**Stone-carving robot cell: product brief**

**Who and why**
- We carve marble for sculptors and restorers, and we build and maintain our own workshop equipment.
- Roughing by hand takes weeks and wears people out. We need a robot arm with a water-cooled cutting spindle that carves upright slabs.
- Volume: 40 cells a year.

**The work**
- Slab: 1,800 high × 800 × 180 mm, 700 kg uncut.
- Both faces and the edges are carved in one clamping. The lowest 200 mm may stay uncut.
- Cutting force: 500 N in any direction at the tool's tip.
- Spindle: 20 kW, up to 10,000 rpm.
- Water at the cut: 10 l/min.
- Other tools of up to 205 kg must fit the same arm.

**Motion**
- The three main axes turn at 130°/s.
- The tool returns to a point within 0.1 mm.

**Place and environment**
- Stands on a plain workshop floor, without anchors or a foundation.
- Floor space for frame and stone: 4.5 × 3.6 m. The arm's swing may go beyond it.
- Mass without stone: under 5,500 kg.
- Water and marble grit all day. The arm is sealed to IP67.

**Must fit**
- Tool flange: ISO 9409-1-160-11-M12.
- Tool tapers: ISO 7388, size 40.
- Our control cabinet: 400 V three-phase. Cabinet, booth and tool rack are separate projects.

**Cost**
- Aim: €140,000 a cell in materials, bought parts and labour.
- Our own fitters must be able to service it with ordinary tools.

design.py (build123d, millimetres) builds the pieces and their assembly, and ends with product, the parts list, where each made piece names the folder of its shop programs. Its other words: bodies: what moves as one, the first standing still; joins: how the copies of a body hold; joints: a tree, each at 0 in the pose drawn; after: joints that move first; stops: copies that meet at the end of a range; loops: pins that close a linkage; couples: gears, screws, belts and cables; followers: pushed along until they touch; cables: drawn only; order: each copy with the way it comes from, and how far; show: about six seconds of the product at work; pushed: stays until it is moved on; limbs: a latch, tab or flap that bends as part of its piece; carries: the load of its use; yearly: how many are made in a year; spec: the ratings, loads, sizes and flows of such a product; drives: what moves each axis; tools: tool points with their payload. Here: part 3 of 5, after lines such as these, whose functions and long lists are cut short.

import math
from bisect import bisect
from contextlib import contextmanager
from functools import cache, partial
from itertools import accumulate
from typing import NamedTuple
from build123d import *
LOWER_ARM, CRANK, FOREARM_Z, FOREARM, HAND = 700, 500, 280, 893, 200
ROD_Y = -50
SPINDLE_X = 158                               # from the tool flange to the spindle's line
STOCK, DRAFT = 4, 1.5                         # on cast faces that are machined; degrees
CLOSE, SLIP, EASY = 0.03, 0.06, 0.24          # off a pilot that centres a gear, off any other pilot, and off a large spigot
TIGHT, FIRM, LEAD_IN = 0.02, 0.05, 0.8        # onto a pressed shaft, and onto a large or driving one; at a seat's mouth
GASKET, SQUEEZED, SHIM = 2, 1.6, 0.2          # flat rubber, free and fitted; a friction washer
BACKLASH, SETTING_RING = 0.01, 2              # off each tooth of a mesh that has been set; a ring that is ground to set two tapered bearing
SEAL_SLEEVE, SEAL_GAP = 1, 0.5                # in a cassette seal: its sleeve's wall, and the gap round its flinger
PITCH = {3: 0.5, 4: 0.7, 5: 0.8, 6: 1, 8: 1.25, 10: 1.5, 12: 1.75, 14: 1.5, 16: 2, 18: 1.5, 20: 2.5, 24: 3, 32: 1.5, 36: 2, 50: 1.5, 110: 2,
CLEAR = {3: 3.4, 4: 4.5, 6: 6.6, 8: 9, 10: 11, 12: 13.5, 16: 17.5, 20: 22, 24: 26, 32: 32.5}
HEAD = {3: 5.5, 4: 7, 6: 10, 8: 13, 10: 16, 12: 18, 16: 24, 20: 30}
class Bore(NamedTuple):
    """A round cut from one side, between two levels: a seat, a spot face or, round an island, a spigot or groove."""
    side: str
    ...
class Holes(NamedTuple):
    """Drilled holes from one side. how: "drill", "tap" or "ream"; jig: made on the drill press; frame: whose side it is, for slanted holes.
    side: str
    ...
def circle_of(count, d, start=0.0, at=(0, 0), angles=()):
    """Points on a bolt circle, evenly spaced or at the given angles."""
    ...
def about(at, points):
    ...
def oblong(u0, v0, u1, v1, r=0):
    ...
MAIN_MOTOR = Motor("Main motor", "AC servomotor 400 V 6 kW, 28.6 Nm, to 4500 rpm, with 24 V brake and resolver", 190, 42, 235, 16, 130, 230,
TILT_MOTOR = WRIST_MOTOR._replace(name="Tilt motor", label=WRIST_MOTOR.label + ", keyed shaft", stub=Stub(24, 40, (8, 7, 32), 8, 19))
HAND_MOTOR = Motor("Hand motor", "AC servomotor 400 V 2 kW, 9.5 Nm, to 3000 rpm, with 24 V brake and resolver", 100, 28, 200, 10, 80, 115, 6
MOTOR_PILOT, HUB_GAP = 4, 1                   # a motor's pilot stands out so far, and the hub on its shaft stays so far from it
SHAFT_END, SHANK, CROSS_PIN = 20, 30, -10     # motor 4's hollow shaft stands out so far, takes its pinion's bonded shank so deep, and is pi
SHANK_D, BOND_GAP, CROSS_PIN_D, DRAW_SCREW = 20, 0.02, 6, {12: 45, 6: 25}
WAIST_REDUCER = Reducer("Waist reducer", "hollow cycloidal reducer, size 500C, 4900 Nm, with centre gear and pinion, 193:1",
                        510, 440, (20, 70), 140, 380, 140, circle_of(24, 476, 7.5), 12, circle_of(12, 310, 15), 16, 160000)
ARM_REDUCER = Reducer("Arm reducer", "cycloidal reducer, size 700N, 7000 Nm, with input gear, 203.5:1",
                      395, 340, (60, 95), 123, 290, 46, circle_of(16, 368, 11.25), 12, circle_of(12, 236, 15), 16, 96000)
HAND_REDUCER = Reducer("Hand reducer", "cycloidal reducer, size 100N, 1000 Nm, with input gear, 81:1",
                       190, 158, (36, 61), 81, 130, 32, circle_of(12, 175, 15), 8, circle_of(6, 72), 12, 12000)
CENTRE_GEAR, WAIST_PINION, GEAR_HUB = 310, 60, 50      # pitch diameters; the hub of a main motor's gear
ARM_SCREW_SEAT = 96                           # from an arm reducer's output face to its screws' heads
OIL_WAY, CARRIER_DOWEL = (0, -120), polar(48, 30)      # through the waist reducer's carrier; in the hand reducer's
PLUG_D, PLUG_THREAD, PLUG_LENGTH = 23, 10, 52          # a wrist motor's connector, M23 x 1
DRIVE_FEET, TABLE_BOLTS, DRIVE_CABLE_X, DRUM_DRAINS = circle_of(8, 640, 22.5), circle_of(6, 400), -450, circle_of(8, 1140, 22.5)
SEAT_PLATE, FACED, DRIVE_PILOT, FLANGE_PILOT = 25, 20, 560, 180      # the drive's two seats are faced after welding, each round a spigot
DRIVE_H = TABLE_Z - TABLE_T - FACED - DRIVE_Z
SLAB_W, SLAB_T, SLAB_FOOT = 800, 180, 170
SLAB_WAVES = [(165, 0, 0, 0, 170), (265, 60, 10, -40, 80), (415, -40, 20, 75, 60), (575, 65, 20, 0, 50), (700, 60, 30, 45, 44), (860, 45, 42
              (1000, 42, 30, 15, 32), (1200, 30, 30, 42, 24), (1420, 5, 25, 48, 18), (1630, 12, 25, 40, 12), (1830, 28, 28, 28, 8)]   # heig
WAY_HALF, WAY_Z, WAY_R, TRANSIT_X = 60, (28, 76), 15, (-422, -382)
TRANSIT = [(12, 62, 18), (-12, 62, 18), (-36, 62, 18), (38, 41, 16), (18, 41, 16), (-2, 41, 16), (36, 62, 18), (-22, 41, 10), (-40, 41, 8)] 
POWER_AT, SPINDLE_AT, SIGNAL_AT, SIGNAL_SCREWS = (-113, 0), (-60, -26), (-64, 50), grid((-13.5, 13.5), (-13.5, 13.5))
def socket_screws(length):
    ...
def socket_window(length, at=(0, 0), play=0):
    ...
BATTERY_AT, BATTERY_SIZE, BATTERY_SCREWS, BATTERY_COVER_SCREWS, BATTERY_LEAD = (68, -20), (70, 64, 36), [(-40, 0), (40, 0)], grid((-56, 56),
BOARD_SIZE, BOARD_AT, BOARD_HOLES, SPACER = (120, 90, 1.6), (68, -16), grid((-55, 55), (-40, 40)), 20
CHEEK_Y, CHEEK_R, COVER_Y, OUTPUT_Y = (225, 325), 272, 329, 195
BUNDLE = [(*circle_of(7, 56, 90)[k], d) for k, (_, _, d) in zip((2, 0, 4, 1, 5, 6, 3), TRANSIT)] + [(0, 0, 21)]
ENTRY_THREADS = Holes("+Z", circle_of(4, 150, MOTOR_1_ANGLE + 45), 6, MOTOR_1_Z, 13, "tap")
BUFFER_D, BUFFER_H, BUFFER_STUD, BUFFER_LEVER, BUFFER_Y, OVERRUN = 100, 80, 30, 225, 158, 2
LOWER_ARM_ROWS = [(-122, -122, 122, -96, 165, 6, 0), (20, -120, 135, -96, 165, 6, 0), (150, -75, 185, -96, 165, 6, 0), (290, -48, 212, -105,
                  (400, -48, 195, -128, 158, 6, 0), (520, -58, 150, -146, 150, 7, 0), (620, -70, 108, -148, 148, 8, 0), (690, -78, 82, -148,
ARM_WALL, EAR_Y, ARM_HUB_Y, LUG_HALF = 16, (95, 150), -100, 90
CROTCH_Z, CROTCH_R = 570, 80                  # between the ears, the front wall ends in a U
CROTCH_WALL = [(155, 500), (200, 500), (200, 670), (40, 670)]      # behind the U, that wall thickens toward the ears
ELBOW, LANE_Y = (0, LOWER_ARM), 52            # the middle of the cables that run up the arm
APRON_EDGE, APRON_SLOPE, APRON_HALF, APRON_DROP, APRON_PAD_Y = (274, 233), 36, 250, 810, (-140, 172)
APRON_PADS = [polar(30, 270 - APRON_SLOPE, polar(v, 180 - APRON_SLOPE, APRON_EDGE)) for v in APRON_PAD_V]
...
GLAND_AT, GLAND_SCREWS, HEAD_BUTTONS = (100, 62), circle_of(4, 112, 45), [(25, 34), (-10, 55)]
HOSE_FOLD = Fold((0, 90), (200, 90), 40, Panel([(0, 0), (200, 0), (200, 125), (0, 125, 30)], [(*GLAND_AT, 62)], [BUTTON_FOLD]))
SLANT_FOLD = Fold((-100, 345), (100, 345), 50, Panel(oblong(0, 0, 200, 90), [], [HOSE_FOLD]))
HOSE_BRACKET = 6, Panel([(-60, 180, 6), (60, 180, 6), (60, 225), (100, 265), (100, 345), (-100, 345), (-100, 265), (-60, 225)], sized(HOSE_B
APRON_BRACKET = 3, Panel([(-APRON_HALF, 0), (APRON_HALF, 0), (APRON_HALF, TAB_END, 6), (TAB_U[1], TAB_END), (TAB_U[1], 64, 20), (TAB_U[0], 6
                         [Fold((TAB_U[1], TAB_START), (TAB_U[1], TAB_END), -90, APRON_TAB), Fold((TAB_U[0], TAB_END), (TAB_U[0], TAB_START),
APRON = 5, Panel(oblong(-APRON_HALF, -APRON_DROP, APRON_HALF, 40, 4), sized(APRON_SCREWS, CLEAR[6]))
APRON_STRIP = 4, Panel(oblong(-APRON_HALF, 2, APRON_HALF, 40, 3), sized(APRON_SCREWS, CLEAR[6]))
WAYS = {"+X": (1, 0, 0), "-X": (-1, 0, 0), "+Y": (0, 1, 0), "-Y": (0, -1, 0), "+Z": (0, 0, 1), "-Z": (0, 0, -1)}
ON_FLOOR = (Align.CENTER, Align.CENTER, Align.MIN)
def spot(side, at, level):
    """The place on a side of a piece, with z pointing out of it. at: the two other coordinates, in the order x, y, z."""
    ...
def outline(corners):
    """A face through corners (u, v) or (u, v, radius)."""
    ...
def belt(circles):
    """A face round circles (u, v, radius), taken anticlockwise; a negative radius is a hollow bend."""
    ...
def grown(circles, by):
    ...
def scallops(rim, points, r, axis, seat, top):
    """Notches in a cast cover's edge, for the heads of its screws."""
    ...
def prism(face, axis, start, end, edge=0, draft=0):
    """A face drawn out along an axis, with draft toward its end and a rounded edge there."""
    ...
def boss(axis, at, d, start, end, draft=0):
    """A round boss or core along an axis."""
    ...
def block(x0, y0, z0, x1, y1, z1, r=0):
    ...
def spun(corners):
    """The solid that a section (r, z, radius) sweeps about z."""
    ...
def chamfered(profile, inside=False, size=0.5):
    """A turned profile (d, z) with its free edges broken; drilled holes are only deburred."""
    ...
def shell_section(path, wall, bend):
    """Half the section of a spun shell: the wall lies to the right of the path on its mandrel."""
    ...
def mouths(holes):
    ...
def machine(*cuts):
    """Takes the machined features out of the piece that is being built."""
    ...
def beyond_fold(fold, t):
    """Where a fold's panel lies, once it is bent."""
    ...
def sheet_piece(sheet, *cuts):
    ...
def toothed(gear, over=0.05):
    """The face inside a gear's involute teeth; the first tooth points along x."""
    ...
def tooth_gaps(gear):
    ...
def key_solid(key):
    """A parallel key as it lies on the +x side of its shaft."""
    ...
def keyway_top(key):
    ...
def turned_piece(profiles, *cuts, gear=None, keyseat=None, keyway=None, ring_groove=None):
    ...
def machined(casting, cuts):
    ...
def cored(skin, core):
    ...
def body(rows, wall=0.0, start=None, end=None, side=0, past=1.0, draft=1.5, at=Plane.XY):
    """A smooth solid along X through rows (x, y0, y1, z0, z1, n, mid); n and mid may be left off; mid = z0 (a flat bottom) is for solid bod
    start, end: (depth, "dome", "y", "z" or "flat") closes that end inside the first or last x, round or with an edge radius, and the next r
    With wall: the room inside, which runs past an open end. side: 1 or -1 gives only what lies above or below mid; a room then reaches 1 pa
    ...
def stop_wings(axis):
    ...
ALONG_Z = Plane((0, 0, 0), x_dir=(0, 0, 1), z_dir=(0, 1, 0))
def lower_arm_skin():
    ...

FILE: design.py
@cache
def lower_arm_core():
    """The arm's hollow with its drains, the cable window in its back and the gap between its ears."""
    with BuildPart() as part:
        add(body([(-30, -110, 110, -96, 165, 6, 0), *LOWER_ARM_ROWS[1:6], (570, -64, 128, -148, 149, 7, 0)], ARM_WALL, at=ALONG_Z))
        add([boss("Y", (0, 0), 290, y, 2 * y) for y in HUB_WALLS], mode=Mode.SUBTRACT)
        add([boss("Y", p, 36, y, y - math.copysign(32, y)) for p in APRON_PADS for y in APRON_PAD_Y], mode=Mode.SUBTRACT)
        add(boss("Y", (0, 0), 162, *HUB_WALLS))
        add([Pos(0, 0, z) * Rot(0, angle, 0) * boss("Z", (0, DRAIN_Y), DRAIN_D, 60, 240 if z else 170) for z, angle in ARM_DRAINS])
        add(prism(outline([(-130, 340), (-10, 420, 40), (70, 560, 40), (190, 570), (190, 820), (-130, 820)]), "Y", -EAR_Y[0], EAR_Y[0]))
        add(prism(outline(CROTCH_WALL), "Y", -EAR_Y[1], EAR_Y[1]), mode=Mode.SUBTRACT)
        add(prism(outline([(-EAR_Y[0], CROTCH_Z, CROTCH_R), (EAR_Y[0], CROTCH_Z, CROTCH_R), (EAR_Y[0], 820), (-EAR_Y[0], 820)]), "X", 30, 190))
        add([boss("Y", ELBOW, 72, s * 90, s * 190, DRAFT) for s in (1, -1)])
        add(prism(outline(oblong(LANE_Y - 50, 170, LANE_Y + 50, 270, 25)), "X", -130, -10))
    return part.part


def hub_cores():
    """The blind pockets behind the crank's bearing and behind the reducer."""
    return [boss("Y", (0, 0), 162, HUB_WALLS[0] - 12, -150, DRAFT), boss("Y", (0, 0), 202, HUB_WALLS[1] + 14, 250, DRAFT)]


def make_lower_arm():
    return machined(cored(lower_arm_skin(), [lower_arm_core(), *hub_cores()]), LOWER_ARM_CUTS)

def fork_slot(way):
    """The pin's hole, and the gap in which the rod swings: it leaves upward (1) or downward (-1)."""
    corners = [(-CRANK - 80, -way * 90), (-CRANK + 66, -way * 90), (-CRANK + 66, -way * 22, 10), (-CRANK + 300, way * 66), (-CRANK + 300, way * 100), (-CRANK - 80, way * 100)]
    return prism(outline(corners), "Y", ROD_Y - FORK_GAP / 2, ROD_Y + FORK_GAP / 2) + boss("Y", (-CRANK, 0), PIN_D - 2 * STOCK, ROD_Y - 80, ROD_Y + 80)


def fork_bosses():
    return boss("Y", (-CRANK, 0), 92, ROD_Y - FORK_HALF - STOCK, ROD_Y + FORK_HALF + STOCK)


def crank_body(rows, **how):
    return body([(x, -y1, -y0, *rest) for x, y0, y1, *rest in rows], at=Plane((0, 0, 0), x_dir=(-1, 0, 0), z_dir=(0, 0, 1)), **how)


@cache
def crank_skin():
    face = ARM_HUB_Y - V_RING[1]
    with BuildPart() as part:
        add(crank_body(CRANK_ROWS, end=(57, "y")))
        add(spot("+Y", (0, 0), 0) * spun([(0, -OUTPUT_Y - 9), (162, -OUTPUT_Y - 9), (162, face, 14), (V_RING[0] / 2, face), (V_RING[0] / 2, ARM_HUB_Y - 3),
                                          (69, ARM_HUB_Y - 3), (69, ARM_HUB_Y + 32), (0, ARM_HUB_Y + 32)]))
        add([prism(outline(PRONG_ROOT), "Z", 0, z, 22) for z in PRONG_ROOT_Z])
        add(stop_wings("axis 3"))
        add([boss("Y", (x, 0), 30, y + 20, y, 5) for x, y in CRANK_BOSSES])
        add(fork_bosses())
    return part.part


def crank_cores():
    """The hollow ends short of the fork and goes round the tooling holes, so that no water gets in."""
    hub = spot("+Y", (0, 0), 0) * spun([(0, -210), (102, -210), (102, -158, 6), (142, -158, 10), (142, -130, 10), (38, -130), (38, -60), (0, -60)])
    arm = crank_body([(110, -170, -116, -128, 122, 5, 0), (160, -178, -114, -116, 108, 5, 0), CRANK_ROWS[2], (295, -164, -84, -80, 68, 5, 0)], wall=18)
    return [fork_slot(1), hub, arm - [boss("Y", p, 28, -200, -100) for p in CRANK_CLAMPS.points]]


def make_crank():
    return machined(cored(crank_skin(), crank_cores()), CRANK_CUTS)


def rod_casting():
    with BuildPart() as part:
        for s in (1, -1):
            add(prism(outline(oblong(20, -ROD_DEPTH / 2, LOWER_ARM - 20, ROD_DEPTH / 2, 10)), "Z", 0, s * (ROD_HALF - 2), 7, 3))
            add([boss("Z", (x, 0), ROD_EYE, 0, s * (ROD_HALF + STOCK), 2) for x in (0, LOWER_ARM)])
        for s in (1, -1):
            add(prism(belt([(95, 0, 17), (LOWER_ARM - 95, 0, 17)]), "Z", s * ROD_HALF, s * 14, 5, 12), mode=Mode.SUBTRACT)
            add([boss("Z", (x, 0), 73, s * (ROD_HALF + STOCK), 0, 3) for x in (0, LOWER_ARM)], mode=Mode.SUBTRACT)
    return part.part


def make_parallel_rod():
    return machined(rod_casting(), ROD_CUTS)


def make_rod_pin():
    return turned_piece(ROD_PIN, PIN_PULLER)


def make_pin_sleeve():
    return turned_piece(PIN_SLEEVE)


def make_elbow_shaft():
    return turned_piece(ELBOW_SHAFT, SHAFT_SPANNER)


def make_elbow_cap():
    return turned_piece(ELBOW_CAP, CAP_CENTRE)


# ================================================================ elbow housing and forearm
def elbow_skin():
    with BuildPart() as part:
        # barrel round the tube, with the gear case behind it
        add(spot("+X", TUBE_AT, 0) * spun([(0, -230), (140, -230), (138, -190, 20), (120, -150, 60), (120, 70, 40), (128, 95, 20), (127, NOSE_X + STOCK), (0, NOSE_X + STOCK)]))
        add(prism(belt(CASE_OUTLINE), "X", CASE_RIM - STOCK, CASE_FRONT, 6))
        add([boss("X", at, d, CASE_FRONT - 1, CASE_FRONT + STOCK) for at, d in ((MOTOR_4_AT, 166), (BUSH_AT, NUT_SEAT + 12))])
        add(prism(belt([(*BRACKET_SCREWS[1], 22), (*BRACKET_SCREWS[0], 22), (-80, 180, 30), (-105, 225, 30)]), "X", *BRACKET_LUG_X))
        add(prism(belt([(205, 385, 6), (275, 362, 6), (*LIFT_LUG, 18)]), "X", *BRACKET_LUG_X))
        add(Pos(0, *TUBE_AT) * Rot(-CASE_RIB_ANGLE, 0, 0) * prism(outline(CASE_RIB), "Y", -8, 8))
        # web down to the elbow, and the lever back to the rod
        web = belt([(0, 0, WEB_R), (115, 200, 30), (-180, 200, 30), (-130, 20, 45)])
        add([prism(web, "Y", 0, s * 86, 16) for s in (1, -1)])
        add(boss("Y", (0, 0), 110, -LUG_HALF - STOCK, LUG_HALF + STOCK))
        lever = belt([(-CRANK + 40, 0, 42), (-60, 5, 56), *LEVER_BLEND])
        add([prism(lever, "Y", ROD_Y, y, 12) for y in (13, -80)])
        eye, (crest, foot) = [(-CRANK - 15, 18, 38), (-CRANK - 15, -18, 38)], PRONG_RAMP
        add(prism(belt([*eye, (-CRANK + PRONG_LAP, 0, 48)]), "Y", ROD_Y, ROD_Y + FORK_HALF - 1, 9))
        add(prism(belt([*eye, PRONG_TAIL]), "Y", ROD_Y, crest[1], 9) - prism(outline([crest, foot, (0, foot[1]), (0, crest[1])]), "Z", -60, 60))
        add([boss("Y", p, 26, foot[1], LEVER_CLAMPS[1].top, 3) for p in LEVER_CLAMP_AT])
        add(fork_bosses())
        add([block(x - 16, -74, 340, x + 16, 74, DRESS_Z, 6) for x, _ in DRESS_SCREWS[::2]])
    return part.part


def elbow_cores():
    web = prism(belt([(0, 0, 58), (100, 180, 14), (-172, 180, 14), (-130, 20, 28)]), "Y", -72, 72) - [boss("Y", (0, 0), 76, -80, 80), boss("X", TUBE_AT, 242, -220, NOSE_X)]
    bosses = [(TUBE_AT, 200), (LAYSHAFT_AT, 86), (MOTOR_4_AT, 168), *((p, 36) for p in CASE_PLUGS.points)]
    floor = prism(belt(grown(CASE_ROOM, 9)), "X", CASE_RIM + 28, CASE_FRONT - 15) - [boss("X", at, d, CASE_FLOOR, CASE_FRONT) for at, d in bosses]
    lever = prism(belt([(-335, 15, 11), (-120, 4, 34)]), "Y", -62, -6)
    return [spot("+X", TUBE_AT, 0) * spun([(0, -240), (76, -240), (76, -198), (108, -190, 10), (108, 85), (104, 98), (104, NOSE_X + 10), (0, NOSE_X + 10)]),
            prism(belt(CASE_ROOM), "X", CASE_RIM - 10, CASE_FLOOR), boss("X", MOTOR_4_AT, 102, CASE_FLOOR - 1, CASE_FRONT + 2 * STOCK),
            floor, web, lever, boss("Y", (0, 0), 26, -100, 100), prism(belt([(-130, 115, 24), (-62, 115, 24)]), "Y", -100, 100), fork_slot(-1)]


def make_elbow_housing():
    return machined(cored(elbow_skin(), elbow_cores()), ELBOW_CUTS)


def gear_cover_casting():
    rim = CASE_RIM + STOCK
    with BuildPart() as part:
        add(prism(belt(CASE_OUTLINE), "X", rim, CASE_RIM - GEAR_COVER_H, 18, 2))
        add(boss("X", TUBE_AT, 212, CASE_RIM - 50, HUB_END - STOCK, 3))
        add(prism(belt(CASE_ROOM), "X", rim, -346, 8, 2), mode=Mode.SUBTRACT)
        add(scallops(CASE_OUTLINE, CASE_SCREWS, 8.5, "X", GEAR_COVER_SEAT - 1, CASE_RIM - GEAR_COVER_H - 2), mode=Mode.SUBTRACT)
        add(boss("X", LAYSHAFT_AT, 86, -350, -316, 3))
        add([boss("X", TUBE_AT, 112, -345, -372, 3), boss("X", TUBE_AT, 160, HUB_END - STOCK, -370, 3)], mode=Mode.SUBTRACT)
    return part.part


def make_gear_cover():
    return machined(gear_cover_casting(), GEAR_COVER_CUTS)


def make_hub_lid():
    return sheet_piece(HUB_LID)


def make_hub_gasket():
    return sheet_piece(HUB_GASKET)


def make_forearm_tube():
    return turned_piece(FOREARM_TUBE, TUBE_HOLES, TUBE_ZERO, keyseat=TUBE_KEY)


def make_cone_nut():
    return turned_piece(CONE_NUT, NUT_SPANNER)


def make_tube_gear():
    return turned_piece(TUBE_GEAR_BLANK, TUBE_GEAR_HOLES, gear=TUBE_GEAR, keyway=TUBE_KEY)


def make_layshaft():
    return turned_piece(LAYSHAFT, gear=SECOND_PINION, keyseat=LAY_KEY)


def make_layshaft_bush():
    return turned_piece(LAYSHAFT_BUSH, STEM_HOLE, Bore("+Z", BUSH_BORE, BUSH_SEAT, 0, (-BUSH_THROW, 0)), ring_groove=BUSH_GROOVE)


def make_first_wheel():
    return turned_piece(FIRST_WHEEL_BLANK, gear=FIRST_WHEEL, keyway=LAY_KEY)


def make_motor_pinion():
    return turned_piece(MOTOR_PINION_BLANK, PINION_HOLE, gear=MOTOR_PINION)


def make_dress_plate():
    return sheet_piece(DRESS_PLATE, DRESS_THREADS)


def make_cable_bracket():
    return sheet_piece(CABLE_BRACKET)


# ================================================================ wrist
ACROSS_Y = Plane((0, 0, 0), x_dir=(1, 0, 0), z_dir=(0, 1, 0))


@cache
def wrist_skin():
    with BuildPart() as part:
        add(body(WRIST_ROWS, end=(118, "z"), at=ACROSS_Y))
        add(prism(belt(grown(GEAR_SIDE, 3)), "Y", 40, WRIST_FACE + STOCK, draft=DRAFT))
        add(prism(belt(grown(CABLE_SIDE, 3)), "Y", -40, -WRIST_FACE - STOCK, draft=DRAFT))
        add(boss("Y", NECK_PAD, 40, 110, NECK_PAD_Y, 5))
    return part.part


@cache
def wrist_core():
    """The fork's gap, the gearbox's room, and the pockets for gears and cable."""
    with BuildPart() as part:
        add(prism(outline(oblong(BULKHEAD_X, -WRIST_GAP, 170, WRIST_GAP, 25)), "Z", -150, 150))
        room, half = GEARBOX_D / 2 + GEARBOX_GAP, GEARBOX_HALF + GEARBOX_GAP
        bulge = spun([(0, -half - BULGE_WALL), (room + BULGE_WALL, -half - BULGE_WALL, 8), (room + BULGE_WALL, half + BULGE_WALL, 8), (0, half + BULGE_WALL)])
        add(spot("+Y", PINION_AT, 0) * bulge, mode=Mode.SUBTRACT)      # the boss on the fork's bulkhead
        add([boss("X", (0, 0), 172, NECK_X - 20, GEARBOX_X - STOCK), boss("X", (0, 0), 2 * room, GEARBOX_X - 10, -380), boss("Y", PINION_AT, 2 * room, -half, half)])
        add(body([(-405, -110, 110, -112, 124, 2.8, 0), (-320, -111, 111, -126, 127, 3.6, 0), (BULKHEAD_X - 14, -111, 111, -138, 127, 4.8, 0)], at=ACROSS_Y))
        add(prism(outline(oblong(-188, -98, -102, 98, 15)), "Y", WRIST_GAP - 1, 127, 6))
        add([boss("Y", PINION_AT, 114, PINION_SEAL_Y, WRIST_FLOOR), boss("Y", IDLER_AT, 90, WRIST_GAP, WRIST_FLOOR)], mode=Mode.SUBTRACT)
        add(prism(belt(GEAR_ROOM), "Y", WRIST_FACE + 10, WRIST_FLOOR))
        add(prism(belt(CABLE_ROOM), "Y", -WRIST_FACE - 10, -118))
        add([boss("Y", IDLER_AT, 90, WRIST_FLOOR, 149), block(-72, -WRIST_FLOOR, -90, 90, -110, 90)], mode=Mode.SUBTRACT)
        add([boss("Y", (0, 0), 92, -150, 150), boss("Y", PINION_AT, 54, 90, 150)])
    return part.part


def make_wrist_housing():
    return machined(cored(wrist_skin(), wrist_core()), WRIST_CUTS)


def lid_casting(rim, room, screws, height):
    with BuildPart() as part:
        add(prism(belt(rim), "Z", -STOCK, height, height / 2 + 1, 3))
        add(prism(belt(grown(room, -1)), "Z", -STOCK, height - 6, 3, 2), mode=Mode.SUBTRACT)
        add(scallops(rim, screws, 7, "Z", LID_SEAT + 1, height + 2), mode=Mode.SUBTRACT)
    return part.part


def gear_lid_casting():
    with BuildPart() as part:
        add(lid_casting(GEAR_SIDE, GEAR_ROOM, GEAR_SIDE_SCREWS, GEAR_LID_H))
        add(prism(outline(LID_FIELD), "Z", GEAR_LID_H, GEAR_LID_H + LID_STEP, draft=30))
        add([boss("Z", plug.points[0], 28, GEAR_LID_H - 5, GEAR_LID_H - 9, 5) for plug in LID_PLUGS])
    return part.part


def make_wrist_gear_cover():
    return machined(gear_lid_casting(), GEAR_LID_CUTS)


def make_wrist_cable_cover():
    return machined(lid_casting(CABLE_SIDE, CABLE_ROOM, CABLE_SIDE_SCREWS, CABLE_LID_H), CABLE_LID_CUTS)


def gasket_face(rim, room, screws):
    with BuildSketch() as sketch:
        add(belt(rim))
        add(belt(room), mode=Mode.SUBTRACT)
        with Locations(screws):
            Circle(CLEAR[6] / 2, mode=Mode.SUBTRACT)
    return sketch.face()


def make_wrist_gear_gasket():
    with BuildPart() as part:
        extrude(gasket_face(GEAR_SIDE, GEAR_ROOM, GEAR_SIDE_SCREWS), GASKET)
    return part.part


def make_wrist_cable_gasket():
    with BuildPart() as part:
        extrude(gasket_face(CABLE_SIDE, CABLE_ROOM, CABLE_SIDE_SCREWS), GASKET)
    return part.part


def make_tilt_gear():
    return turned_piece(TILT_GEAR_BLANK, *TILT_GEAR_CUTS, gear=TILT_GEAR)


def make_trunnion():
    return turned_piece(TRUNNION, *TRUNNION_CUTS)


def make_idler_gear():
    return turned_piece(IDLER_BLANK, gear=IDLER, ring_groove=IDLER_GROOVE)


def make_idler_pin():
    return turned_piece(IDLER_PIN, *IDLER_PIN_CUTS)


def make_tilt_pinion():
    with BuildPart() as part:
        add(turned_piece(TILT_PINION_BLANK, gear=TILT_PINION, ring_groove=PINION_GROOVE))
        extrude(Pos(0, 0, PINION_SPLINE.z0) * tooth_gaps(PINION_SPLINE), PINION_SPLINE.z1 - PINION_SPLINE.z0, dir=(0, 0, 1), mode=Mode.SUBTRACT)
    return part.part


def make_pinion_retainer():
    return sheet_piece(PINION_RETAINER)


def tilt_skin():
    back, front = TILT_X[0] - STOCK, TILT_X[1] + STOCK
    with BuildPart() as part:
        revolve(Plane.XZ * outline([(0, back), (87, back), (87, 54, 20), (98, 72, 10), (98, front), (0, front)]), Axis.Z)
        add([boss("Y", (0, 0), 104, 0, s * (TILT_HALF + STOCK), DRAFT) for s in (1, -1)])
    return part.part


def make_tilt_housing():
    back, front = TILT_X
    with BuildPart() as part:
        add(tilt_skin())
        turned = [(0, back - 5), (220, back - 5), (220, back), *chamfered(TILT_BORE, True), (220, front), (220, front + 5), (0, front + 5)]
        revolve(Plane.XZ * outline([(d / 2, z) for d, z in turned]), Axis.Z, mode=Mode.SUBTRACT)
        machine(*TILT_CUTS)
    return part.part


HOOD_HOLES = Holes("+Z", HOOD_SCREWS, CLEAR[6], HOOD_PATH[-1][1], 3, jig=True)


def make_motor_hood():
    with BuildPart() as part:
        revolve(shell_section(HOOD_PATH, HOOD_WALL, HOOD_BEND), Axis.Z)
        machine(HOOD_HOLES)
    return part.part


def make_hood_gasket():
    return sheet_piece(HOOD_GASKET)


def make_tool_flange():
    return turned_piece(TOOL_FLANGE, *TOOL_FLANGE_CUTS)


# ================================================================ spindle head and apron
def make_adapter_plate():
    with BuildPart() as part:
        extrude(outline(HEAD_OUTLINE), ADAPTER_T)
        machine(*ADAPTER_CUTS)
    return part.part


def make_centring_ring():
    return turned_piece(CENTRING_RING)


def make_spindle_plate():
    with BuildPart() as part:
        extrude(outline(HEAD_OUTLINE), PLATE_T)
        machine(*SPINDLE_PLATE_CUTS)
    return part.part

def make_water_manifold():
    with BuildPart() as part:
        Box(*MANIFOLD, align=ON_FLOOR)
        machine(*MANIFOLD_CUTS)
    return part.part


def make_spindle_box():
    return sheet_piece(SPINDLE_BOX)


def make_box_plate():
    return sheet_piece(BOX_PLATE)


HOSE_PANEL = beyond_fold(SLANT_FOLD, HOSE_BRACKET[0]) * beyond_fold(HOSE_FOLD, HOSE_BRACKET[0])
GLAND_CENTRE = (HOSE_PANEL * Pos(*GLAND_AT)).position
GLAND_THREADS = Holes("+Y", about((GLAND_CENTRE.X, GLAND_CENTRE.Z), GLAND_SCREWS), 6, GLAND_CENTRE.Y, 9, "tap", True)


def make_hose_bracket():
    return sheet_piece(HOSE_BRACKET, GLAND_THREADS)


def make_apron_bracket():
    return sheet_piece(APRON_BRACKET)


def make_apron():
    return sheet_piece(APRON)


def make_apron_strip():
    return sheet_piece(APRON_STRIP)


# ================================================================ bought parts
def hexagon(across, z0, z1):
    return prism(outline(circle_of(6, across / math.cos(math.radians(30)))), "Z", z0, z1)


def ring(bore, d, z0, z1):
    return spun([(bore / 2, z0), (d / 2, z0), (d / 2, z1), (bore / 2, z1)])


def built(*solids, less=(), cuts=()):
    with BuildPart() as part:
        add(list(solids))
        if less:
            add(list(less), mode=Mode.SUBTRACT)
        machine(*cuts)
    return part.part


def make_screw(d, length):
    r = HEAD[d] / 2
    return built(spun([(0, -length), (d / 2 - 0.4, -length), (d / 2, 0.4 - length), (d / 2, 0), (r, 0), (r, 0.9 * d), (r - 0.09 * d, d), (0, d)]), less=[hexagon(0.83 * d, 0.45 * d, d)])


def make_foot_bolt():
    return built(ring(0, 24, -110, 0), hexagon(36, 0, 15))


def make_nut(d, across, height):
    return built(hexagon(across, 0, height), less=[ring(0, d, 0, height)])


def make_ring(bore, d, z0, z1):
    return built(ring(bore, d, z0, z1))


def make_retaining_ring(bore, d, z0, z1):
    return built(ring(bore, d, z0, z1), less=[block(0, -d / 12, z0, d, d / 12, z1)])


def make_buffer():
    return built(spun([(0, -BUFFER_STUD), (6, -BUFFER_STUD), (6, 0), (BUFFER_D / 2, 0), (BUFFER_D / 2, BUFFER_H, 10), (0, BUFFER_H)]))


def make_o_ring(bore, cord):
    return built(Solid.make_torus((bore + cord) / 2, cord / 2))


def make_seal(d, outer, width):
    r = d / 2
    return built(spun([(r, 0), (r + 2, 0), (r + 3, width - 2), (outer / 2 - 2, width - 2), (outer / 2 - 2, 0), (outer / 2 + TIGHT, 0), (outer / 2 + TIGHT, width), (r + 1, width), (r, 2)]))


def make_v_ring():
    r, width = V_RING[0] / 2 - TIGHT, V_RING[1]
    return built(spun([(r, 0), (r + 6.5, 0), (r + 6.5, 3.5), (r + 2, 3.5), (r + 7.5, width), (r + 6, width), (r, 4.5)]))


def make_cassette_seal(d, outer, width):
    """The fixed half of a cassette seal: an oil lip toward z = 0, and behind it a dirt lip on the sleeve and a face lip on the flinger."""
    land, rim, web, back = d / 2 + SEAL_SLEEVE, outer / 2, width - 6, width - 4
    flinger = width - SEAL_GAP - SEAL_SLEEVE
    return built(spun([(land, 1), (land + 2, 1), (land + 3, web), (rim - 2, web), (rim - 2, 0), (rim + TIGHT, 0), (rim + TIGHT, width), (rim - 2, width), (rim - 2, back),
                       (land + 4.5, back), (land + 6, flinger), (land + 5, flinger), (land + 2.5, back), (land, back + 2), (land, back + 1), (land + 1.2, web + 1), (land, 2.5)]))


def make_seal_sleeve(d, outer, width):
    """The half that grips the shaft and turns with it: the hardened land for the lips, and the flinger."""
    top = width - SEAL_GAP
    return built(ring(d - FIRM, d + 2 * SEAL_SLEEVE, 0, top), ring(d, outer - 4 - 2 * SEAL_GAP, top - SEAL_SLEEVE, top))


def make_bearing_ring(d, outer, width, tapered, inner):
    """One ring of a rolling bearing; the rolling parts are drawn with the inner one"""
    r, deep, gap = d / 2, (outer - d) / 2, 0 if inner else 0.04
    if tapered:
        track = [(r + 0.55 * deep, 0), (r + 0.55 * deep, 0.25 * width), (r + 0.75 * deep, 0.5 * width), (r + 0.75 * deep, (1 if inner else 0.85) * width)]
    else:
        track = [(r + f * deep, g * width) for f, g in ((0.45, 0), (0.45, 0.2), (0.7, 0.2), (0.7, 0.8), (0.45, 0.8), (0.45, 1))]
    back = r if inner else outer / 2
    return built(spun([(back, 0), *((x + gap, z) for x, z in track), (back, track[-1][1])]))


def make_lock_nut(d, outer, width):
    return built(ring(d, outer, 0, width), less=[Rot(0, 0, a) * block(outer / 2 - 3, -4, 0, outer, 4, width) for a in (0, 90, 180, 270)])


def make_friction_washer():
    return built(ring(32, TRUNNION_D - SLIP, 0, SHIM), cuts=[Holes("+Z", TRUNNION_SCREWS, CLEAR[12], SHIM, 1)])


def make_key(key):
    return built(key_solid(key))


def make_plug(d, length, head):
    return built(ring(0, d, -length, 0), *([ring(0, head, 0, 4)] if head else []), less=[hexagon(d / 2, -4, 4)])


def motor_stations(m):
    """Along a motor: where its stator's room ends, where its rear bearing ends, and where its brake ends."""
    return round(0.58 * m.length), round(0.58 * m.length) + 16, round(0.84 * m.length)


def make_motor_case(m):
    half, near, (room, shield, _) = m.side / 2, m.side / 2 - m.corner, motor_stations(m)
    eight = [(sx * u, sy * v, 5) for sx, sy in ((1, 1), (-1, 1), (-1, -1), (1, -1)) for u, v in [(half, near), (near, half)][::sx * sy]]
    seam = prism(outline(oblong(-m.side, -m.side, m.side, m.side)), "Z", m.length - 24, m.length - 22) - prism(outline([(0.985 * u, 0.985 * v, r) for u, v, r in eight]), "Z", 0, m.length)
    gland = [boss("Y", (0, m.length - 55), 52, 1 - half, -half - 14)] if m is MAIN_MOTOR else [ring(0, PLUG_D, m.length, m.length + PLUG_THREAD)]
    heads = [(0.86 * u, 0.86 * v) for u, v, _ in eight] if m is MAIN_MOTOR else circle_of(4, 0.8 * m.side, 45)
    flutes = [boss("Z", p, 2 * HEAD[m.screw] + 2, m.flange, m.length + 1) for p in circle_of(4, m.circle, 45) if m is not HAND_MOTOR]
    return built(prism(outline(oblong(-half, -half, half, half, m.side / 8)), "Z", 0, m.flange), prism(outline(eight), "Z", m.flange, m.length, 4), ring(0, m.pilot - CLOSE, -MOTOR_PILOT, 0), *gland,
                 *(boss("Z", p, 9, m.length, m.length + 3) for p in heads),
                 less=[seam, *flutes, spun([(0, -MOTOR_PILOT), (m.shaft / 2 + 0.5, -MOTOR_PILOT), (m.shaft / 2 + 0.5, 6), (m.shaft, 6), (m.shaft, 22), (0.43 * m.side, 22), (0.43 * m.side, room), (m.shaft, room),
                                   (m.shaft, shield), (0.38 * m.side, shield), (0.38 * m.side, m.length - 6), (0, m.length - 6)])],
                 cuts=[Holes("+Z", circle_of(4, m.circle, 45), CLEAR[m.screw], m.flange, m.flange)])


def make_motor_stator(m):
    room, inner, outer = motor_stations(m)[0], 0.25 * m.side + 0.8, 0.43 * m.side
    return built(spun([(inner + 3, 25, 4), (outer - 4, 25, 4), (outer - 4, 38), (outer, 38), (outer, room - 16), (outer - 4, room - 16), (outer - 4, room - 3, 4),
                       (inner + 3, room - 3, 4), (inner + 3, room - 16), (inner, room - 16), (inner, 38), (inner + 3, 38)]))


def centre_thread(stub):
    return Holes("-Z", [(0, 0)], stub.screw, stub.end, stub.depth, "tap")


def keyed_bore(stub, d, floor):
    """What a hub leaves free for a motor's shaft end and its key."""
    return [ring(0, d, floor, 0), block(0, -stub.key[0] / 2, floor, keyway_top(stub.key), stub.key[0] / 2, 0)]


def make_motor_rotor(m):
    room, r, collar, drum = motor_stations(m)[0], (m.shaft - SLIP) / 2, 0.62 * m.shaft, 0.25 * m.side
    inside = [(r, 22.1), (collar, 22.1), (collar, 38), (drum, 38), (drum, room - 16), (collar, room - 16), (collar, room - 0.1), (r, room - 0.1), (r, m.length - 10), (0, m.length - 10)]
    if not m.stub:
        floor = SHANK - SHAFT_END + 2
        return built(spun([(0, floor), (SHANK_D / 2, floor), (SHANK_D / 2, -SHAFT_END), (r, -SHAFT_END), *inside]), less=[boss("X", (0, CROSS_PIN), CROSS_PIN_D, -m.shaft, m.shaft)])
    seat, end = m.stub.d / 2, m.stub.end
    return built(spun([(0, end), (seat - LEAD_IN, end), (seat, end + LEAD_IN), (seat, -MOTOR_PILOT), (r, -MOTOR_PILOT), *inside]), less=[key_solid(m.stub.key)], cuts=[centre_thread(m.stub)])


def make_motor_bearing(m):
    return built(ring(m.shaft, 2 * m.shaft, 0, 16))


def make_motor_brake(m):
    _, start, end = motor_stations(m)
    return built(ring(m.shaft + 2, 0.76 * m.side, start, end), less=[ring(0.6 * m.side, m.side, start + 8, start + 14)])


def make_motor_resolver(m):
    return built(ring(m.shaft + 1, m.shaft + 32, m.length - 26, m.length - 6))


def reducer_sizes(r):
    """Depth and width of a reducer's main bearings, and where the two stand."""
    width = round(r.length / 6)
    return round(0.3 * (r.pilot - r.carrier)), width, (21, r.length - 8 - width)


def reducer_threads(r):
    return [] if r is ARM_REDUCER else [Holes("-Z", r.out_holes, r.out_screw, 0, 2 * r.out_screw + 2, "tap")]


def make_reducer_case(r):
    deep, width, (first, second) = reducer_sizes(r)
    seat, pins, pilot = r.carrier / 2 + deep, r.carrier / 2 + 1, (r.pilot - CLOSE) / 2
    return built(spun([(seat, 10), (pilot - 1, 10), (pilot, 11), (pilot, r.flange[0]), (r.d / 2, r.flange[0]), (r.d / 2, r.flange[1]), (pilot, r.flange[1]), (pilot, r.length - 1), (pilot - 1, r.length),
                       (seat, r.length), (seat, second), (pins, second), (pins, first + width), (seat, first + width)]),
                 cuts=[Holes("+Z", r.case_holes, CLEAR[r.case_screw], r.flange[1], r.flange[1] - r.flange[0])])


def make_reducer_carrier(r):
    """The output, with the cycloid discs and their eccentrics as one body"""
    deep, width, (first, second) = reducer_sizes(r)
    rim, neck = (r.carrier - SLIP) / 2, (r.carrier - SLIP) / 2 - deep
    bore = [(r.bore / 2, r.length), (r.bore / 2, 0)] if r is WAIST_REDUCER else [(r.bore / 2, r.length), (r.bore / 2, r.length - 45), (0, r.length - 45), (0, 0)]
    through = [Holes("+Z", r.out_holes, CLEAR[16], ARM_SCREW_SEAT, ARM_SCREW_SEAT), Holes("+Z", r.out_holes, 26, r.length, r.length - ARM_SCREW_SEAT)]
    ways = {WAIST_REDUCER.name: [ring(0, r.bore + 12, 100, 112), boss("Z", OIL_WAY, 12, 0, r.length)], HAND_REDUCER.name: [boss("Z", CARRIER_DOWEL, 10, 0, 11)]}
    return built(spun([(rim, 0), *(p for z in (first, second) for p in [(rim, z - 0.05), (neck, z - 0.05), (neck, z + width + 0.05), (rim, z + width + 0.05)]), (rim, r.length), *bore]),
                 less=ways.get(r.name, []), cuts=reducer_threads(r) or through)


def make_reducer_bearing(r):
    deep, width, _ = reducer_sizes(r)
    return built(ring(r.carrier - 2 * deep, r.carrier + 2 * deep, 0, width))


def make_reducer_seal(r):
    return built(ring(r.carrier, r.carrier + 2 * reducer_sizes(r)[0], 11, 19))


def make_input_gear(m, hub, d, reach):
    """It is pushed by hand over the key of the motor's shaft, so that the motor's bearings take no force, and a centre screw clamps it to the shaft's end."""
    stub, mouth = m.stub, -MOTOR_PILOT - HUB_GAP
    return built(ring(0, hub, stub.end - 2, mouth), ring(0, min(hub, d), -reach, mouth), ring(0, d, -reach, 22 - reach),
                 less=[*keyed_bore(stub, stub.d + CLOSE, stub.end), ring(0, CLEAR[stub.screw], -reach, 0), ring(0, HEAD[stub.screw] + 2, -reach, stub.screw_seat)])


def make_centre_gear():
    hub = (WAIST_REDUCER.bore - SLIP) / 2
    return built(spun([(57, 80), (hub, 80), (hub, 100.1), (hub + 5, 100.1), (hub + 5, 111.9), (hub, 111.9), (hub, 145), (CENTRE_GEAR / 2 - 0.3, 145), (CENTRE_GEAR / 2 - 0.3, 167), (57, 167)]))


BEVEL_Z = GEARBOX_X - GEARBOX_FLANGE - PINION_AT[0]
BEVEL_THREADS = Holes("+Z", circle_of(4, TILT_MOTOR.circle, 45), 8, 0, GEARBOX_FLANGE, "tap")
HUB_SCREW, HUB_SCREW_SEAT = (-18, -24), 8
HUB_THREAD = Holes("+Y", [HUB_SCREW], 6, -1, 16, "tap")


def bevel_output(play):
    """The hollow shaft with its crown wheel, or the room in which they turn."""
    r, wheel = 28 + play, CROWN_WHEEL / 2 + 30 * play
    return spun([(0, -48 - play), (r, -48 - play), (r, -30 - play), (wheel, -30 - play), (wheel, -14 + play), (r, -14 + play), (r, GEARBOX_HALF), (0, GEARBOX_HALF)])


def bevel_input(play):
    """Clamping hub, planetary stage and hypoid pinion as one body, or the room in which they turn"""
    tip, mouth = BEVEL_Z + 29 - 200 * play, -MOTOR_PILOT - HUB_GAP
    return spun([(0, tip), (13.5 + play, tip), (13.5 + play, -90 - play), (48 + play, -90 - play), (48 + play, -56 + play), (29 + play, -56 + play), (29 + play, mouth), (0, mouth)])


def make_bevel_case():
    r = GEARBOX_D / 2
    flats = prism(belt([(0, BEVEL_Z, r - 1), (0, 0, r - 1)]), "X", -GEARBOX_HALF, GEARBOX_HALF)
    return built(ring(0, 180 - SLIP, -GEARBOX_FLANGE, 0), ring(0, GEARBOX_D, BEVEL_Z - r, -GEARBOX_FLANGE) & flats,
                 less=[spot("+X", (0, BEVEL_Z), 0) * bevel_output(SLIP / 2), bevel_input(SLIP / 2), ring(0, TILT_MOTOR.pilot, -MOTOR_PILOT - HUB_GAP, 0), block(-95, -12, -20, -62, 12, 1)],
                 cuts=[BEVEL_THREADS, Holes("+Z", GEARBOX_SCREWS, CLEAR[8], 0, GEARBOX_FLANGE), Bore("+Y", 12, r, 0, HUB_SCREW)])


def make_bevel_output():
    spline, floor = PINION_SPLINE, PINION_SPLINE.z0 - 3
    return built(bevel_output(0), less=[prism(toothed(spline, spline.module / 4), "Z", floor, GEARBOX_HALF), ring(0, spline.tip - 4 * spline.module, floor, GEARBOX_HALF)])


def make_bevel_input():
    """Its slit hub takes the motor's key, and a screw that is reached through the case draws it tight on the shaft."""
    stub, floor = TILT_MOTOR.stub, TILT_MOTOR.stub.end - 2
    return built(bevel_input(0), less=[*keyed_bore(stub, stub.d, floor), block(-30, -1, floor, 0, 1, 0), block(-30, -30, floor, 0, 30, floor + 2)],
                 cuts=[Bore("+Y", 11, 30, HUB_SCREW_SEAT, HUB_SCREW), Holes("+Y", [HUB_SCREW], CLEAR[6], HUB_SCREW_SEAT, HUB_SCREW_SEAT), HUB_THREAD])


DRIVE_THREADS = Holes("+Z", TABLE_BOLTS, 20, DRIVE_H, 32, "tap")


def make_table_drive():
    top, pilot = DRIVE_H - 60, DRIVE_PILOT / 2
    return built(spun([(0, 7), (pilot, 7), (pilot, 0), (350, 0), (350, 25), (285, 25), (275, top), (200.03, top), (200.03, top - 19.95), (230.03, top - 19.95), (230.03, top - 60), (190, top - 60), (190, 120), (0, 120)]),
                 prism(outline(oblong(-65, 90, 65, 220, 12)), "X", -250, -500, 10), cuts=[Holes("+Z", DRIVE_FEET, CLEAR[16], 25, 25)])


def make_table_flange():
    top, pilot = DRIVE_H - 60, FLANGE_PILOT / 2
    return built(spun([(pilot, top - 60), (230, top - 60), (230, top - 20), (200, top - 20), (200, top + 5), (290, top + 5), (290, DRIVE_H), (pilot, DRIVE_H)]), cuts=[DRIVE_THREADS])


T_NUT_THREAD = Holes("+Z", [(0, 0)], 16, 14, 28, "tap")


def make_t_nut():
    return built(block(-17.5, -17.5, -14, 17.5, 17.5, 0), block(-10.8, -17.5, 0, 10.8, 17.5, 14), cuts=[T_NUT_THREAD])


def make_levelling_foot():
    return built(spun([(0, 0), (75, 0), (75, 14, 5), (25, 30), (12, 30), (12, 125), (0, 125)]))


def make_eye_bolt():
    return built(spun([(0, -36), (12, -36), (12, 0), (30, 0), (24, 22), (0, 22)]), Plane.YZ.shift_origin((0, 0, 66)) * Solid.make_torus(46, 12))


def make_slab():
    def cut_at(z, left, middle, right, thick):
        sides = [[Vector(x, y + s * thick / 2, z) for x, y in ((-SLAB_W / 2, left), (0, middle), (SLAB_W / 2, right))] for s in (-1, 1)]
        return Wire([Edge.make_spline(sides[0]), Edge.make_line(sides[0][2], sides[1][2]), Edge.make_spline(sides[1][::-1]), Edge.make_line(sides[1][0], sides[0][0])])
    return built(block(-SLAB_W / 2 - 2, -SLAB_T / 2, 0, SLAB_W / 2 + 2, SLAB_T / 2, SLAB_FOOT), Solid.make_loft([cut_at(*wave) for wave in SLAB_WAVES]))


SPINDLE_LINE = spot("+Y", (0, SPINDLE_X), 0)
SPINDLE_BACK = ADAPTER_T + PLATE_T
SPINDLE_THREADS = [Holes("-Z", SPINDLE_SCREWS, 12, SPINDLE_BACK, 20, "tap"), Holes("+X", BOX_SCREWS, 6, SPINDLE_HALF, 12, "tap"), Holes("-X", BOX_SCREWS, 6, -SPINDLE_HALF, 12, "tap"),
                   Holes("+Z", [(u, v) for u in MANIFOLD_U for _, v in MANIFOLD_SCREWS], 6, SPINDLE_FRONT, 13, "tap")]
TAPER = [(22.225, NOSE_END), (12.25, NOSE_END + 68.4)]      # ISO 7388, size 40
SPINDLE_BEARINGS = (-180, -158, 110)


def make_spindle_housing():
    return built(block(-SPINDLE_HALF, -SPINDLE_LENGTH / 2, SPINDLE_BACK, SPINDLE_HALF, SPINDLE_LENGTH / 2, SPINDLE_FRONT, 4),
                 SPINDLE_LINE * spun([(0, NOSE_END + 3), (48, NOSE_END + 3), (48, -190), (66, -190, 3), (66, -173), (65, -172), (66, -171), (66, -140), (70, 140), (70, 185, 5), (52, 190), (52, 245, 6), (20, 250), (20, 275), (0, 275)]),
                 less=[SPINDLE_LINE * spun([(0, NOSE_END), (33, NOSE_END), (33, -180), (50, -180), (50, -136), (78, -136), (78, 110), (50, 110), (50, 132), (36, 132), (36, 225), (0, 225)])],
                 cuts=[*SPINDLE_THREADS, Holes("-Z", SPINDLE_DOWELS, 10, SPINDLE_BACK, 12, "ream")])


def make_spindle_shaft():
    r = 32.5 - SLIP / 2
    return built(spun([TAPER[0], (r, NOSE_END), (r, -135.9), (38, -135.9), (38, -95), (46, -95), (46, 70), (38, 70), (38, 109.9), (r, 109.9), (r, 170), (0, 170), (0, NOSE_END + 96),
                       (9.6, NOSE_END + 96), (9.6, NOSE_END + 68.4), TAPER[1]]))


def make_tool_holder():
    z = NOSE_END - 3
    return built(spun([(0, NOSE_END + 94), (9.5, NOSE_END + 94), (9.5, NOSE_END + 88), (7, NOSE_END + 86), (7, TAPER[1][1]), *((r + TIGHT / 2, h) for r, h in TAPER[::-1]), (22.2, z), (31.8, z), (31.8, z - 5), (28, z - 8), (31.8, z - 11), (31.8, z - 16), (25, z - 16),
                       (25, HOLDER_END + 22), (17, HOLDER_END + 16), (17, HOLDER_END), (10.5, HOLDER_END), (10.5, HOLDER_END + 22), (0, HOLDER_END + 22)]))


def make_burr():
    return built(spun([(0, HOLDER_END + 18), (10.5, HOLDER_END + 18), (10.5, HOLDER_END), (13, HOLDER_END), (9, HOLDER_END - 8), (9, BURR_END + 30), (10, BURR_END + 30), (10, BURR_END, 9), (0, BURR_END)]))


def make_nozzle():
    """Its ball is set so that the jet meets the tool's tip."""
    ball = Pos(0, 0, 15) * Rot(0, NOZZLE_AIM, 0)
    return built(ring(0, 14, -10, 0), hexagon(17, 0, 7), spun([(0, 7), (9.5, 7), (9.5, 22, 5), (0, 22)]), ball * spun([(0, 0), (5, 0), (3, 34), (0, 34)]),
                 less=[ring(0, 7, -10, 16), ball * ring(0, 2, -2, 35)])


def make_water_inlet():
    return built(ring(8, 14, -10, 22), hexagon(18, 0, 9) - ring(0, 10, 0, 9))


def make_socket():
    return built(prism(outline(oblong(-17.5, -17.5, 17.5, 17.5, 4)), "Z", 0, 3), ring(0, 28, -22, 20), less=[ring(0, 23, 8, 20)], cuts=[Holes("+Z", SIGNAL_SCREWS, CLEAR[3], 3, 3)])


def make_heavy_socket(length):
    """A bulkhead housing with its inserts, and the studs for the plug's levers."""
    return built(prism(outline(oblong(-21.5, -length / 2 - 5, 21.5, length / 2 + 5, 4)), "Z", 0, 4), prism(outline(socket_window(length)), "Z", -22, 29),
                 *(boss("X", (s * length / 4, 18), 7, -21.5, 21.5) for s in (1, -1)),
                 less=[prism(outline(socket_window(length, play=-2.5)), "Z", 14, 29)], cuts=[Holes("+Z", socket_screws(length), CLEAR[4], 4, 4)])


def make_motor_plug(angled):
    grip = [ring(0, 27, 2, 33), boss("Y", (0, 22), 20, 0, 26)] if angled else [ring(0, 27, 2, 20), ring(0, 24, 20, PLUG_LENGTH)]
    return built(*grip, less=[ring(0, PLUG_D, 0, PLUG_THREAD)])


def make_button():
    return built(spun([(0, -14), (6, -14), (6, 0), (8.5, 0), (8.5, 3, 1), (5, 3), (5, 7, 2), (0, 7)]), block(-3, -0.3, -19, 3, 0.3, -14))


def make_spacer():
    return built(hexagon(5.5, 0, SPACER), ring(0, 3, -6, 0), less=[ring(0, 3, SPACER - 8, SPACER)])


def make_battery():
    x, y, z = BATTERY_SIZE
    return built(block(-x / 2, -y / 2, 0, x / 2, y / 2, z, 4), block(-x / 2 - 10, -6, 0, x / 2 + 10, 6, 3), cuts=[Holes("+Z", BATTERY_SCREWS, CLEAR[3], 3, 3)])


def make_battery_cover():
    return built(prism(outline(oblong(-62, -45, 62, 45, 8)), "Z", 0, 4), prism(outline(oblong(-51, -39, 51, 39, 8)), "Z", 0, BATTERY_SIZE[2] + 5, 4, 1),
                 less=[prism(outline(oblong(-48, -36, 48, 36, 5)), "Z", 0, BATTERY_SIZE[2] + 2, draft=1)], cuts=[Holes("+Z", BATTERY_COVER_SCREWS, CLEAR[4], 4, 4)])


def make_cable_transit():
    """Drawn as its screws have spread it against the cast wall; the screws are left out"""
    rim = oblong(-WAY_HALF - FIRM, WAY_Z[0] - FIRM, WAY_HALF + FIRM, WAY_Z[1] + FIRM, WAY_R)
    return built(prism(outline(rim), "X", *TRANSIT_X), less=[boss("X", (y, z), d, *TRANSIT_X) for y, z, d in TRANSIT])


def make_earth_lug():
    return built(ring(6.4, 12, 0, 2), block(-3, -22, 0, 3, -5.5, 4))


def make_cable_entry():
    return built(spun([(54, 0), (84, 0), (84, 6), (62, 6), (62, 32, 4), (0, 32), (0, 14), (54, 14)]), less=[boss("Z", (u, v), d, 0, 32) for u, v, d in BUNDLE],
                 cuts=[Holes("+Z", ENTRY_THREADS.points, CLEAR[6], 6, 6)])


def make_grommet():
    return built(spun([(10, -20), (30.3, -20), (30.3, 0), (36, 0), (36, 4, 2), (10, 4)]))


def make_gland():
    return built(spun([(11, -14), (16, -14), (16, 8), (17.5, 8), (17.5, 26, 5), (11, 26)]), hexagon(36, 0, 8) - ring(0, 30, 0, 8))


def make_hose_gland():
    return built(ring(60, 128, 0, 6), spun([(38, 6), (47, 6), (47, 40, 3), (38, 40)]), cuts=[Holes("+Z", GLAND_SCREWS, CLEAR[6], 6, 6)])


def make_snap_hook():
    """Its gate is drawn as one with its bow"""
    path = belt([(HOOK_ENDS[0] + 12, 0, 12), (HOOK_ENDS[1] - 7, 0, 7)]).outer_wire()
    with BuildPart() as part:
        with BuildSketch(Plane(path @ 0, z_dir=path % 0)):
            Circle(2.5)
        sweep(path=path)
    return part.part


def make_cord_stop():
    return built(Solid.make_sphere(15), less=[ring(0, CORD, -16, 16)])


def make_dress_part(name):
    """A bought unit of the dress, on a foot with two screws."""
    x, y = (size / 2 for size in DRESS[name][1])
    shapes = {"Junction box": lambda: [block(-x, -y, 1, x, y, 78, 8), block(-x - 2, -y - 2, 70, x + 2, y + 2, 96, 8), *(boss("X", (v, 38), 26, 0, x + 24) for v in (-60, 60)), *(boss("Y", (u, 38), 26, 0, -y - 24) for u in (-45, 45))],
              "Valve block": lambda: [block(-x, -y, 1, x, y, 45, 3), *(block(-x + 4, v - 8, 40, x - 12, v + 8, 85, 3) for v in (-19, 0, 19))],
              "Regulator": lambda: [block(-x, -y, 1, x, y, 50, 6), ring(0, 40, 45, 78), ring(0, 30, 78, 105), boss("Y", (0, 30), 42, 0, -y - 22)],
              "Hose clamp": lambda: [prism(belt([(-30, 12, 10), (30, 12, 10), (0, 62, y)]), "X", -x, x) - boss("X", (0, 62), 76, -x, x)],
              "Hose reel": lambda: [ring(0, 60, 1, 20), spun([(0, 15), (x, 15, 10), (x, 65, 12), (24, 74), (22, 84), (0, 84)]), boss("X", (62, 42), 26, 0, 85),
                                    Pos(-62, 30) * Rot(0, 0, 25) * boss("Y", (0, 42), 36, -10, 100)],
              "Flow meter": lambda: [block(-x, -y, 1, x, y + 32, 56, 3), boss("X", (30, 40), 22, 0, -80), block(-150, -35, 5, -70, 48, 75, 5), boss("Z", (-110, 6), 54, 70, 81)]}
    return built(block(-x - 16, -14, 0, x + 16, 14, 5), *shapes[name](), cuts=[Holes("+Z", [(-x - 8, 0), (x + 8, 0)], CLEAR[6], 5, 5)])


# ================================================================ the list of pieces
ORANGE, GREY, RUST, STEEL, BRIGHT = "#e0731f paint", "#b9b6ad paint", "#6b4038 paint", "steel", "aluminium"
IRON, MILD, ALLOY, GEAR_STEEL, CAST_ALU = "ductile iron", "mild steel S235", "alloy steel 42CrMo4", "case-hardening steel 16MnCr5", "aluminium A356"
MADE = [(MILD, GREY, ["Side beam", "Cross beam", "Middle beam", "Beam cap", "Beam pad", "Fork guard", "Foot plate", "Foot gusset", "Lifting boss", "Drum bearer", "Table gusset", "Drive seat", "Table drum",
                      "Tail guard", "Connection plate", "Cable bracket", "Hose bracket", "Apron bracket", "Apron strip"]),
        (MILD, RUST, ["Grating", "Table hub", "Table floor", "Table bed", "Table top", "Clamp angle"]), (MILD, "#d99a55 paint", ["Riser shell", "Riser top"]),
        (MILD, ORANGE, ["Hub lid", "Cheek cover", "Cover channel", "Cover hatch"]), ("structural steel S355", ORANGE, ["Sync post"]), (MILD, "blackened steel", ["Pinion retainer"]),
        ("stainless steel 304", "stainless steel", ["Cable tube", "Centring ring"]),
        (IRON, ORANGE, ["Base", "Turning frame", "Lower arm", "Crank", "Parallel rod", "Elbow housing", "Forearm tube", "Wrist housing", "Tilt housing"]),
        (CAST_ALU, ORANGE, ["Shoulder cover", "Gear cover", "Wrist gear cover", "Wrist cable cover"]),
        (ALLOY, "blackened steel", ["Elbow shaft", "Layshaft bush", "Cone nut", "Trunnion", "Idler pin"]), (ALLOY, "nickel", ["Rod pin", "Pin sleeve", "Tool flange"]),
        (GEAR_STEEL, STEEL, ["Tube gear", "Layshaft", "First wheel", "Motor pinion", "Tilt gear", "Idler gear", "Tilt pinion"]),
        ("aluminium 6061-T6", ORANGE, ["Elbow cap"]), ("aluminium 6061-T6", BRIGHT, ["Adapter plate", "Spindle plate", "Water manifold", "Dress plate"]),
        ("aluminium 5052-H32", BRIGHT, ["Spindle box", "Box plate"]), ("steel DC01", ORANGE, ["Motor hood"]),
        ("rubber NBR", "black rubber", ["Apron", "Plate gasket", "Hub gasket", "Wrist gear gasket", "Wrist cable gasket", "Hood gasket"]),
        ("FR4", "green plastic", ["Measurement board", "Brake board"])]
PIECES, MAKERS, PLACES, BODIES, JOINS, ORDER = {}, {}, {}, {"cell": []}, [], [[]]
for material, finish, names in MADE:
    for name in names:
        PIECES[name] = {"folder": name.lower().replace(" ", "_"), "material": material, "finish": finish}


def thread(male, d, z0, z1, pitch=None):
    return {"male": male, "d": d, "pitch": pitch or PITCH[d], "from": [0, 0, z0], "to": [0, 0, z1]}


def threads_of(*tapped):
    return [{**thread(False, h.d, 0, 0), "from": list(mouth.position), "to": list((mouth * Pos(0, 0, -h.depth)).position)} for h in tapped for mouth in mouths(h)]


PIECES["Elbow shaft"]["threads"] = [thread(True, 36, 20, 48), thread(True, 50, 138, 150)]
PIECES["Elbow housing"]["threads"] = threads_of(*(c for c in ELBOW_CUTS if isinstance(c, Holes) and c.d == 36))
PIECES["Forearm tube"]["threads"] = [thread(True, 110, -334, -313), thread(True, 120, GEAR_SHOULDER, -237)]
PIECES["Layshaft bush"]["threads"] = [thread(True, STEM_D, STEM_END, -12)]
PIECES["Cone nut"]["threads"] = [thread(False, 120, GEAR_SHOULDER + 1, CASE_FLOOR)]

def bought(name, label, maker, finish=None, material=None, grams=None, threads=None):
    """Enters a bought piece in the list, and gives its name."""
    more = {"finish": finish, "material": material, "grams": grams, "threads": threads}
    PIECES[name], MAKERS[name] = {"bought": label, **{k: v for k, v in more.items() if v}}, maker
    return name


@cache
def stock_part(name):
    return MAKERS[name]()


def point(frame, *xyz):
    return [round(v, 3) for v in (frame * Pos(*xyz)).position]


def way(frame, side="+Z"):
    return [round(v, 7) for v in (frame * Pos(*WAYS[side])).position - frame.position]


def copy_of(name, link, place):
    PLACES.setdefault(name, []).append(place)
    BODIES.setdefault(link, []).append(f"{name}-{len(PLACES[name])}")
    return BODIES[link][-1]


def step(copies, frame, side, travel, aside=None):
    """Copies come in from that side of a frame; aside: the move that brings them in line first."""
    route = {"path": [[travel * v for v in way(frame, side)], list(aside)]} if aside else {"from": way(frame, side), "travel": travel}
    ORDER[-1].append({"put": copies, **route})


def put(name, link, places, side="+Z", travel=100, aside=None, **joined):
    """One step of assembly: copies come in from that side of their own frame, and are joined to the copies named (weld=..., press=...)."""
    places = places if isinstance(places, list) else [places]
    copies = [copy_of(name, link, place) for place in places]
    step(copies, places[0], side, travel, aside)
    for how, others in joined.items():
        JOINS.extend([copy, other, how] for copy in copies for other in ([others] if isinstance(others, str) else others))
    return copies[0]


@contextmanager
def group(name, frame, side, travel):
    """What is built on the bench, and then goes in as one."""
    ORDER.append([])
    yield
    steps = ORDER.pop()
    ORDER[-1].append({"group": name, "steps": steps})
    step(["@" + name], frame, side, travel)


def cap_screw(d, length):
    return bought(f"Screw M{d}x{length}", f"ISO4762 M{d}x{length}", partial(make_screw, d, length))


def screws(d, length, link, frame, side, points, seat, travel=0):
    put(cap_screw(d, length), link, [frame * spot(side, p, seat) for p in points], travel=travel or length + 2)


def from_outside(name, link, frame, side, points, seat, travel, reach, middle=(0, 0)):
    """Screws under an overhang: each is brought in sideways, toward the middle, and then along its hole."""
    for p in points:
        place = frame * spot(side, p, seat)
        put(name, link, place, travel=travel, aside=tuple((place.position - (frame * spot(side, middle, seat)).position).normalized() * reach))


def push_buttons(link, places, panel):
    put(bought("Push button", "push-button switch M12, IP67, 24 V 2 A, normally open", make_button, "black plastic", "PA6", threads=[thread(True, 12, 0, -14, 0.75)]), link, places, travel=25)
    put(bought("Button nut", "panel nut M12 x 0.75", partial(make_nut, 12, 15, 3), "zinc steel", "brass C360", threads=[thread(False, 12, 0, 3, 0.75)]), link,
        [place * spot("-Z", (0, 0), -panel) for place in places], travel=250)


def oil_plugs(link, frame, holes):
    plug = bought("Oil plug", "screw plug DIN 908, M18 x 1.5", partial(make_plug, 18, 12, 23), "zinc steel", MILD, threads=[thread(True, 18, 0, -12)])
    put(plug, link, [frame * spot(holes.side, p, holes.top) for p in holes.points], travel=20)


def flush_plugs(link, frame, holes):
    plug = bought("Flush oil plug", "taper screw plug DIN 906, M14 x 1.5", partial(make_plug, 14, 8, 0), "zinc steel", MILD, threads=[thread(True, 14, 0, -8)])
    put(plug, link, [frame * spot(holes.side, p, holes.top) for p in holes.points], travel=15)


def earth_lug(place, length):
    """The face under it is kept free of paint."""
    put(bought("Earth lug", "earth ring terminal M6, 10 mm2, with toothed washer", make_earth_lug, "brass", "copper"), "cell", place, travel=20)
    screws(6, length, "cell", place, "+Z", [(0, 0)], 2)


def retaining_ring(name, label, size, link, place, side, seat):
    put(bought(name, label, partial(make_retaining_ring, *size), "blackened steel", "spring steel"), link, place, side, 130, snap=seat)
    PIECES[name]["flexible"] = True


def setting_ring(bore, d, link, place, side="+Z", travel=40):
    """It is ground to the measured stack of two tapered bearings, for 0.03 of preload."""
    put(bought(f"Setting ring {bore}", f"hardened support washer DIN 988, {bore} x {d}, ground to suit", partial(make_ring, bore + 0.1, d, 0, SETTING_RING), STEEL, "spring steel"), link, place, side, travel)


def tooling_plugs(link, frame, holes):
    put(bought("Plug M10", "ISO4026 M10x10", partial(make_plug, 10, 10, 0)), link, [frame * spot(holes.side, p, holes.top) for p in holes.points], travel=15)


def dowels(d, length, link, middles, seats, travel=20):
    put(bought(f"Dowel {d}x{length}", f"ISO2338 {d}x{length}", partial(make_ring, 0, d, 0, length)), link, [middle * Pos(0, 0, -length / 2) for middle in middles], travel=travel, press=seats)


def cable_glands(link, places, panel):
    put(bought("Cable gland", "cable gland M32 x 1.5, IP67", make_gland, "grey plastic", "PA6", threads=[thread(True, 32, 0, -14)]), link, [place * Pos(0, 0, panel) for place in places], travel=20)
    put(bought("Gland nut", "panel nut M32 x 1.5", partial(make_nut, 32, 39, 7), "grey plastic", "PA6", threads=[thread(False, 32, 0, 7)]), link,
        [place * spot("-Z", (0, 0), 0) for place in places], travel=20)
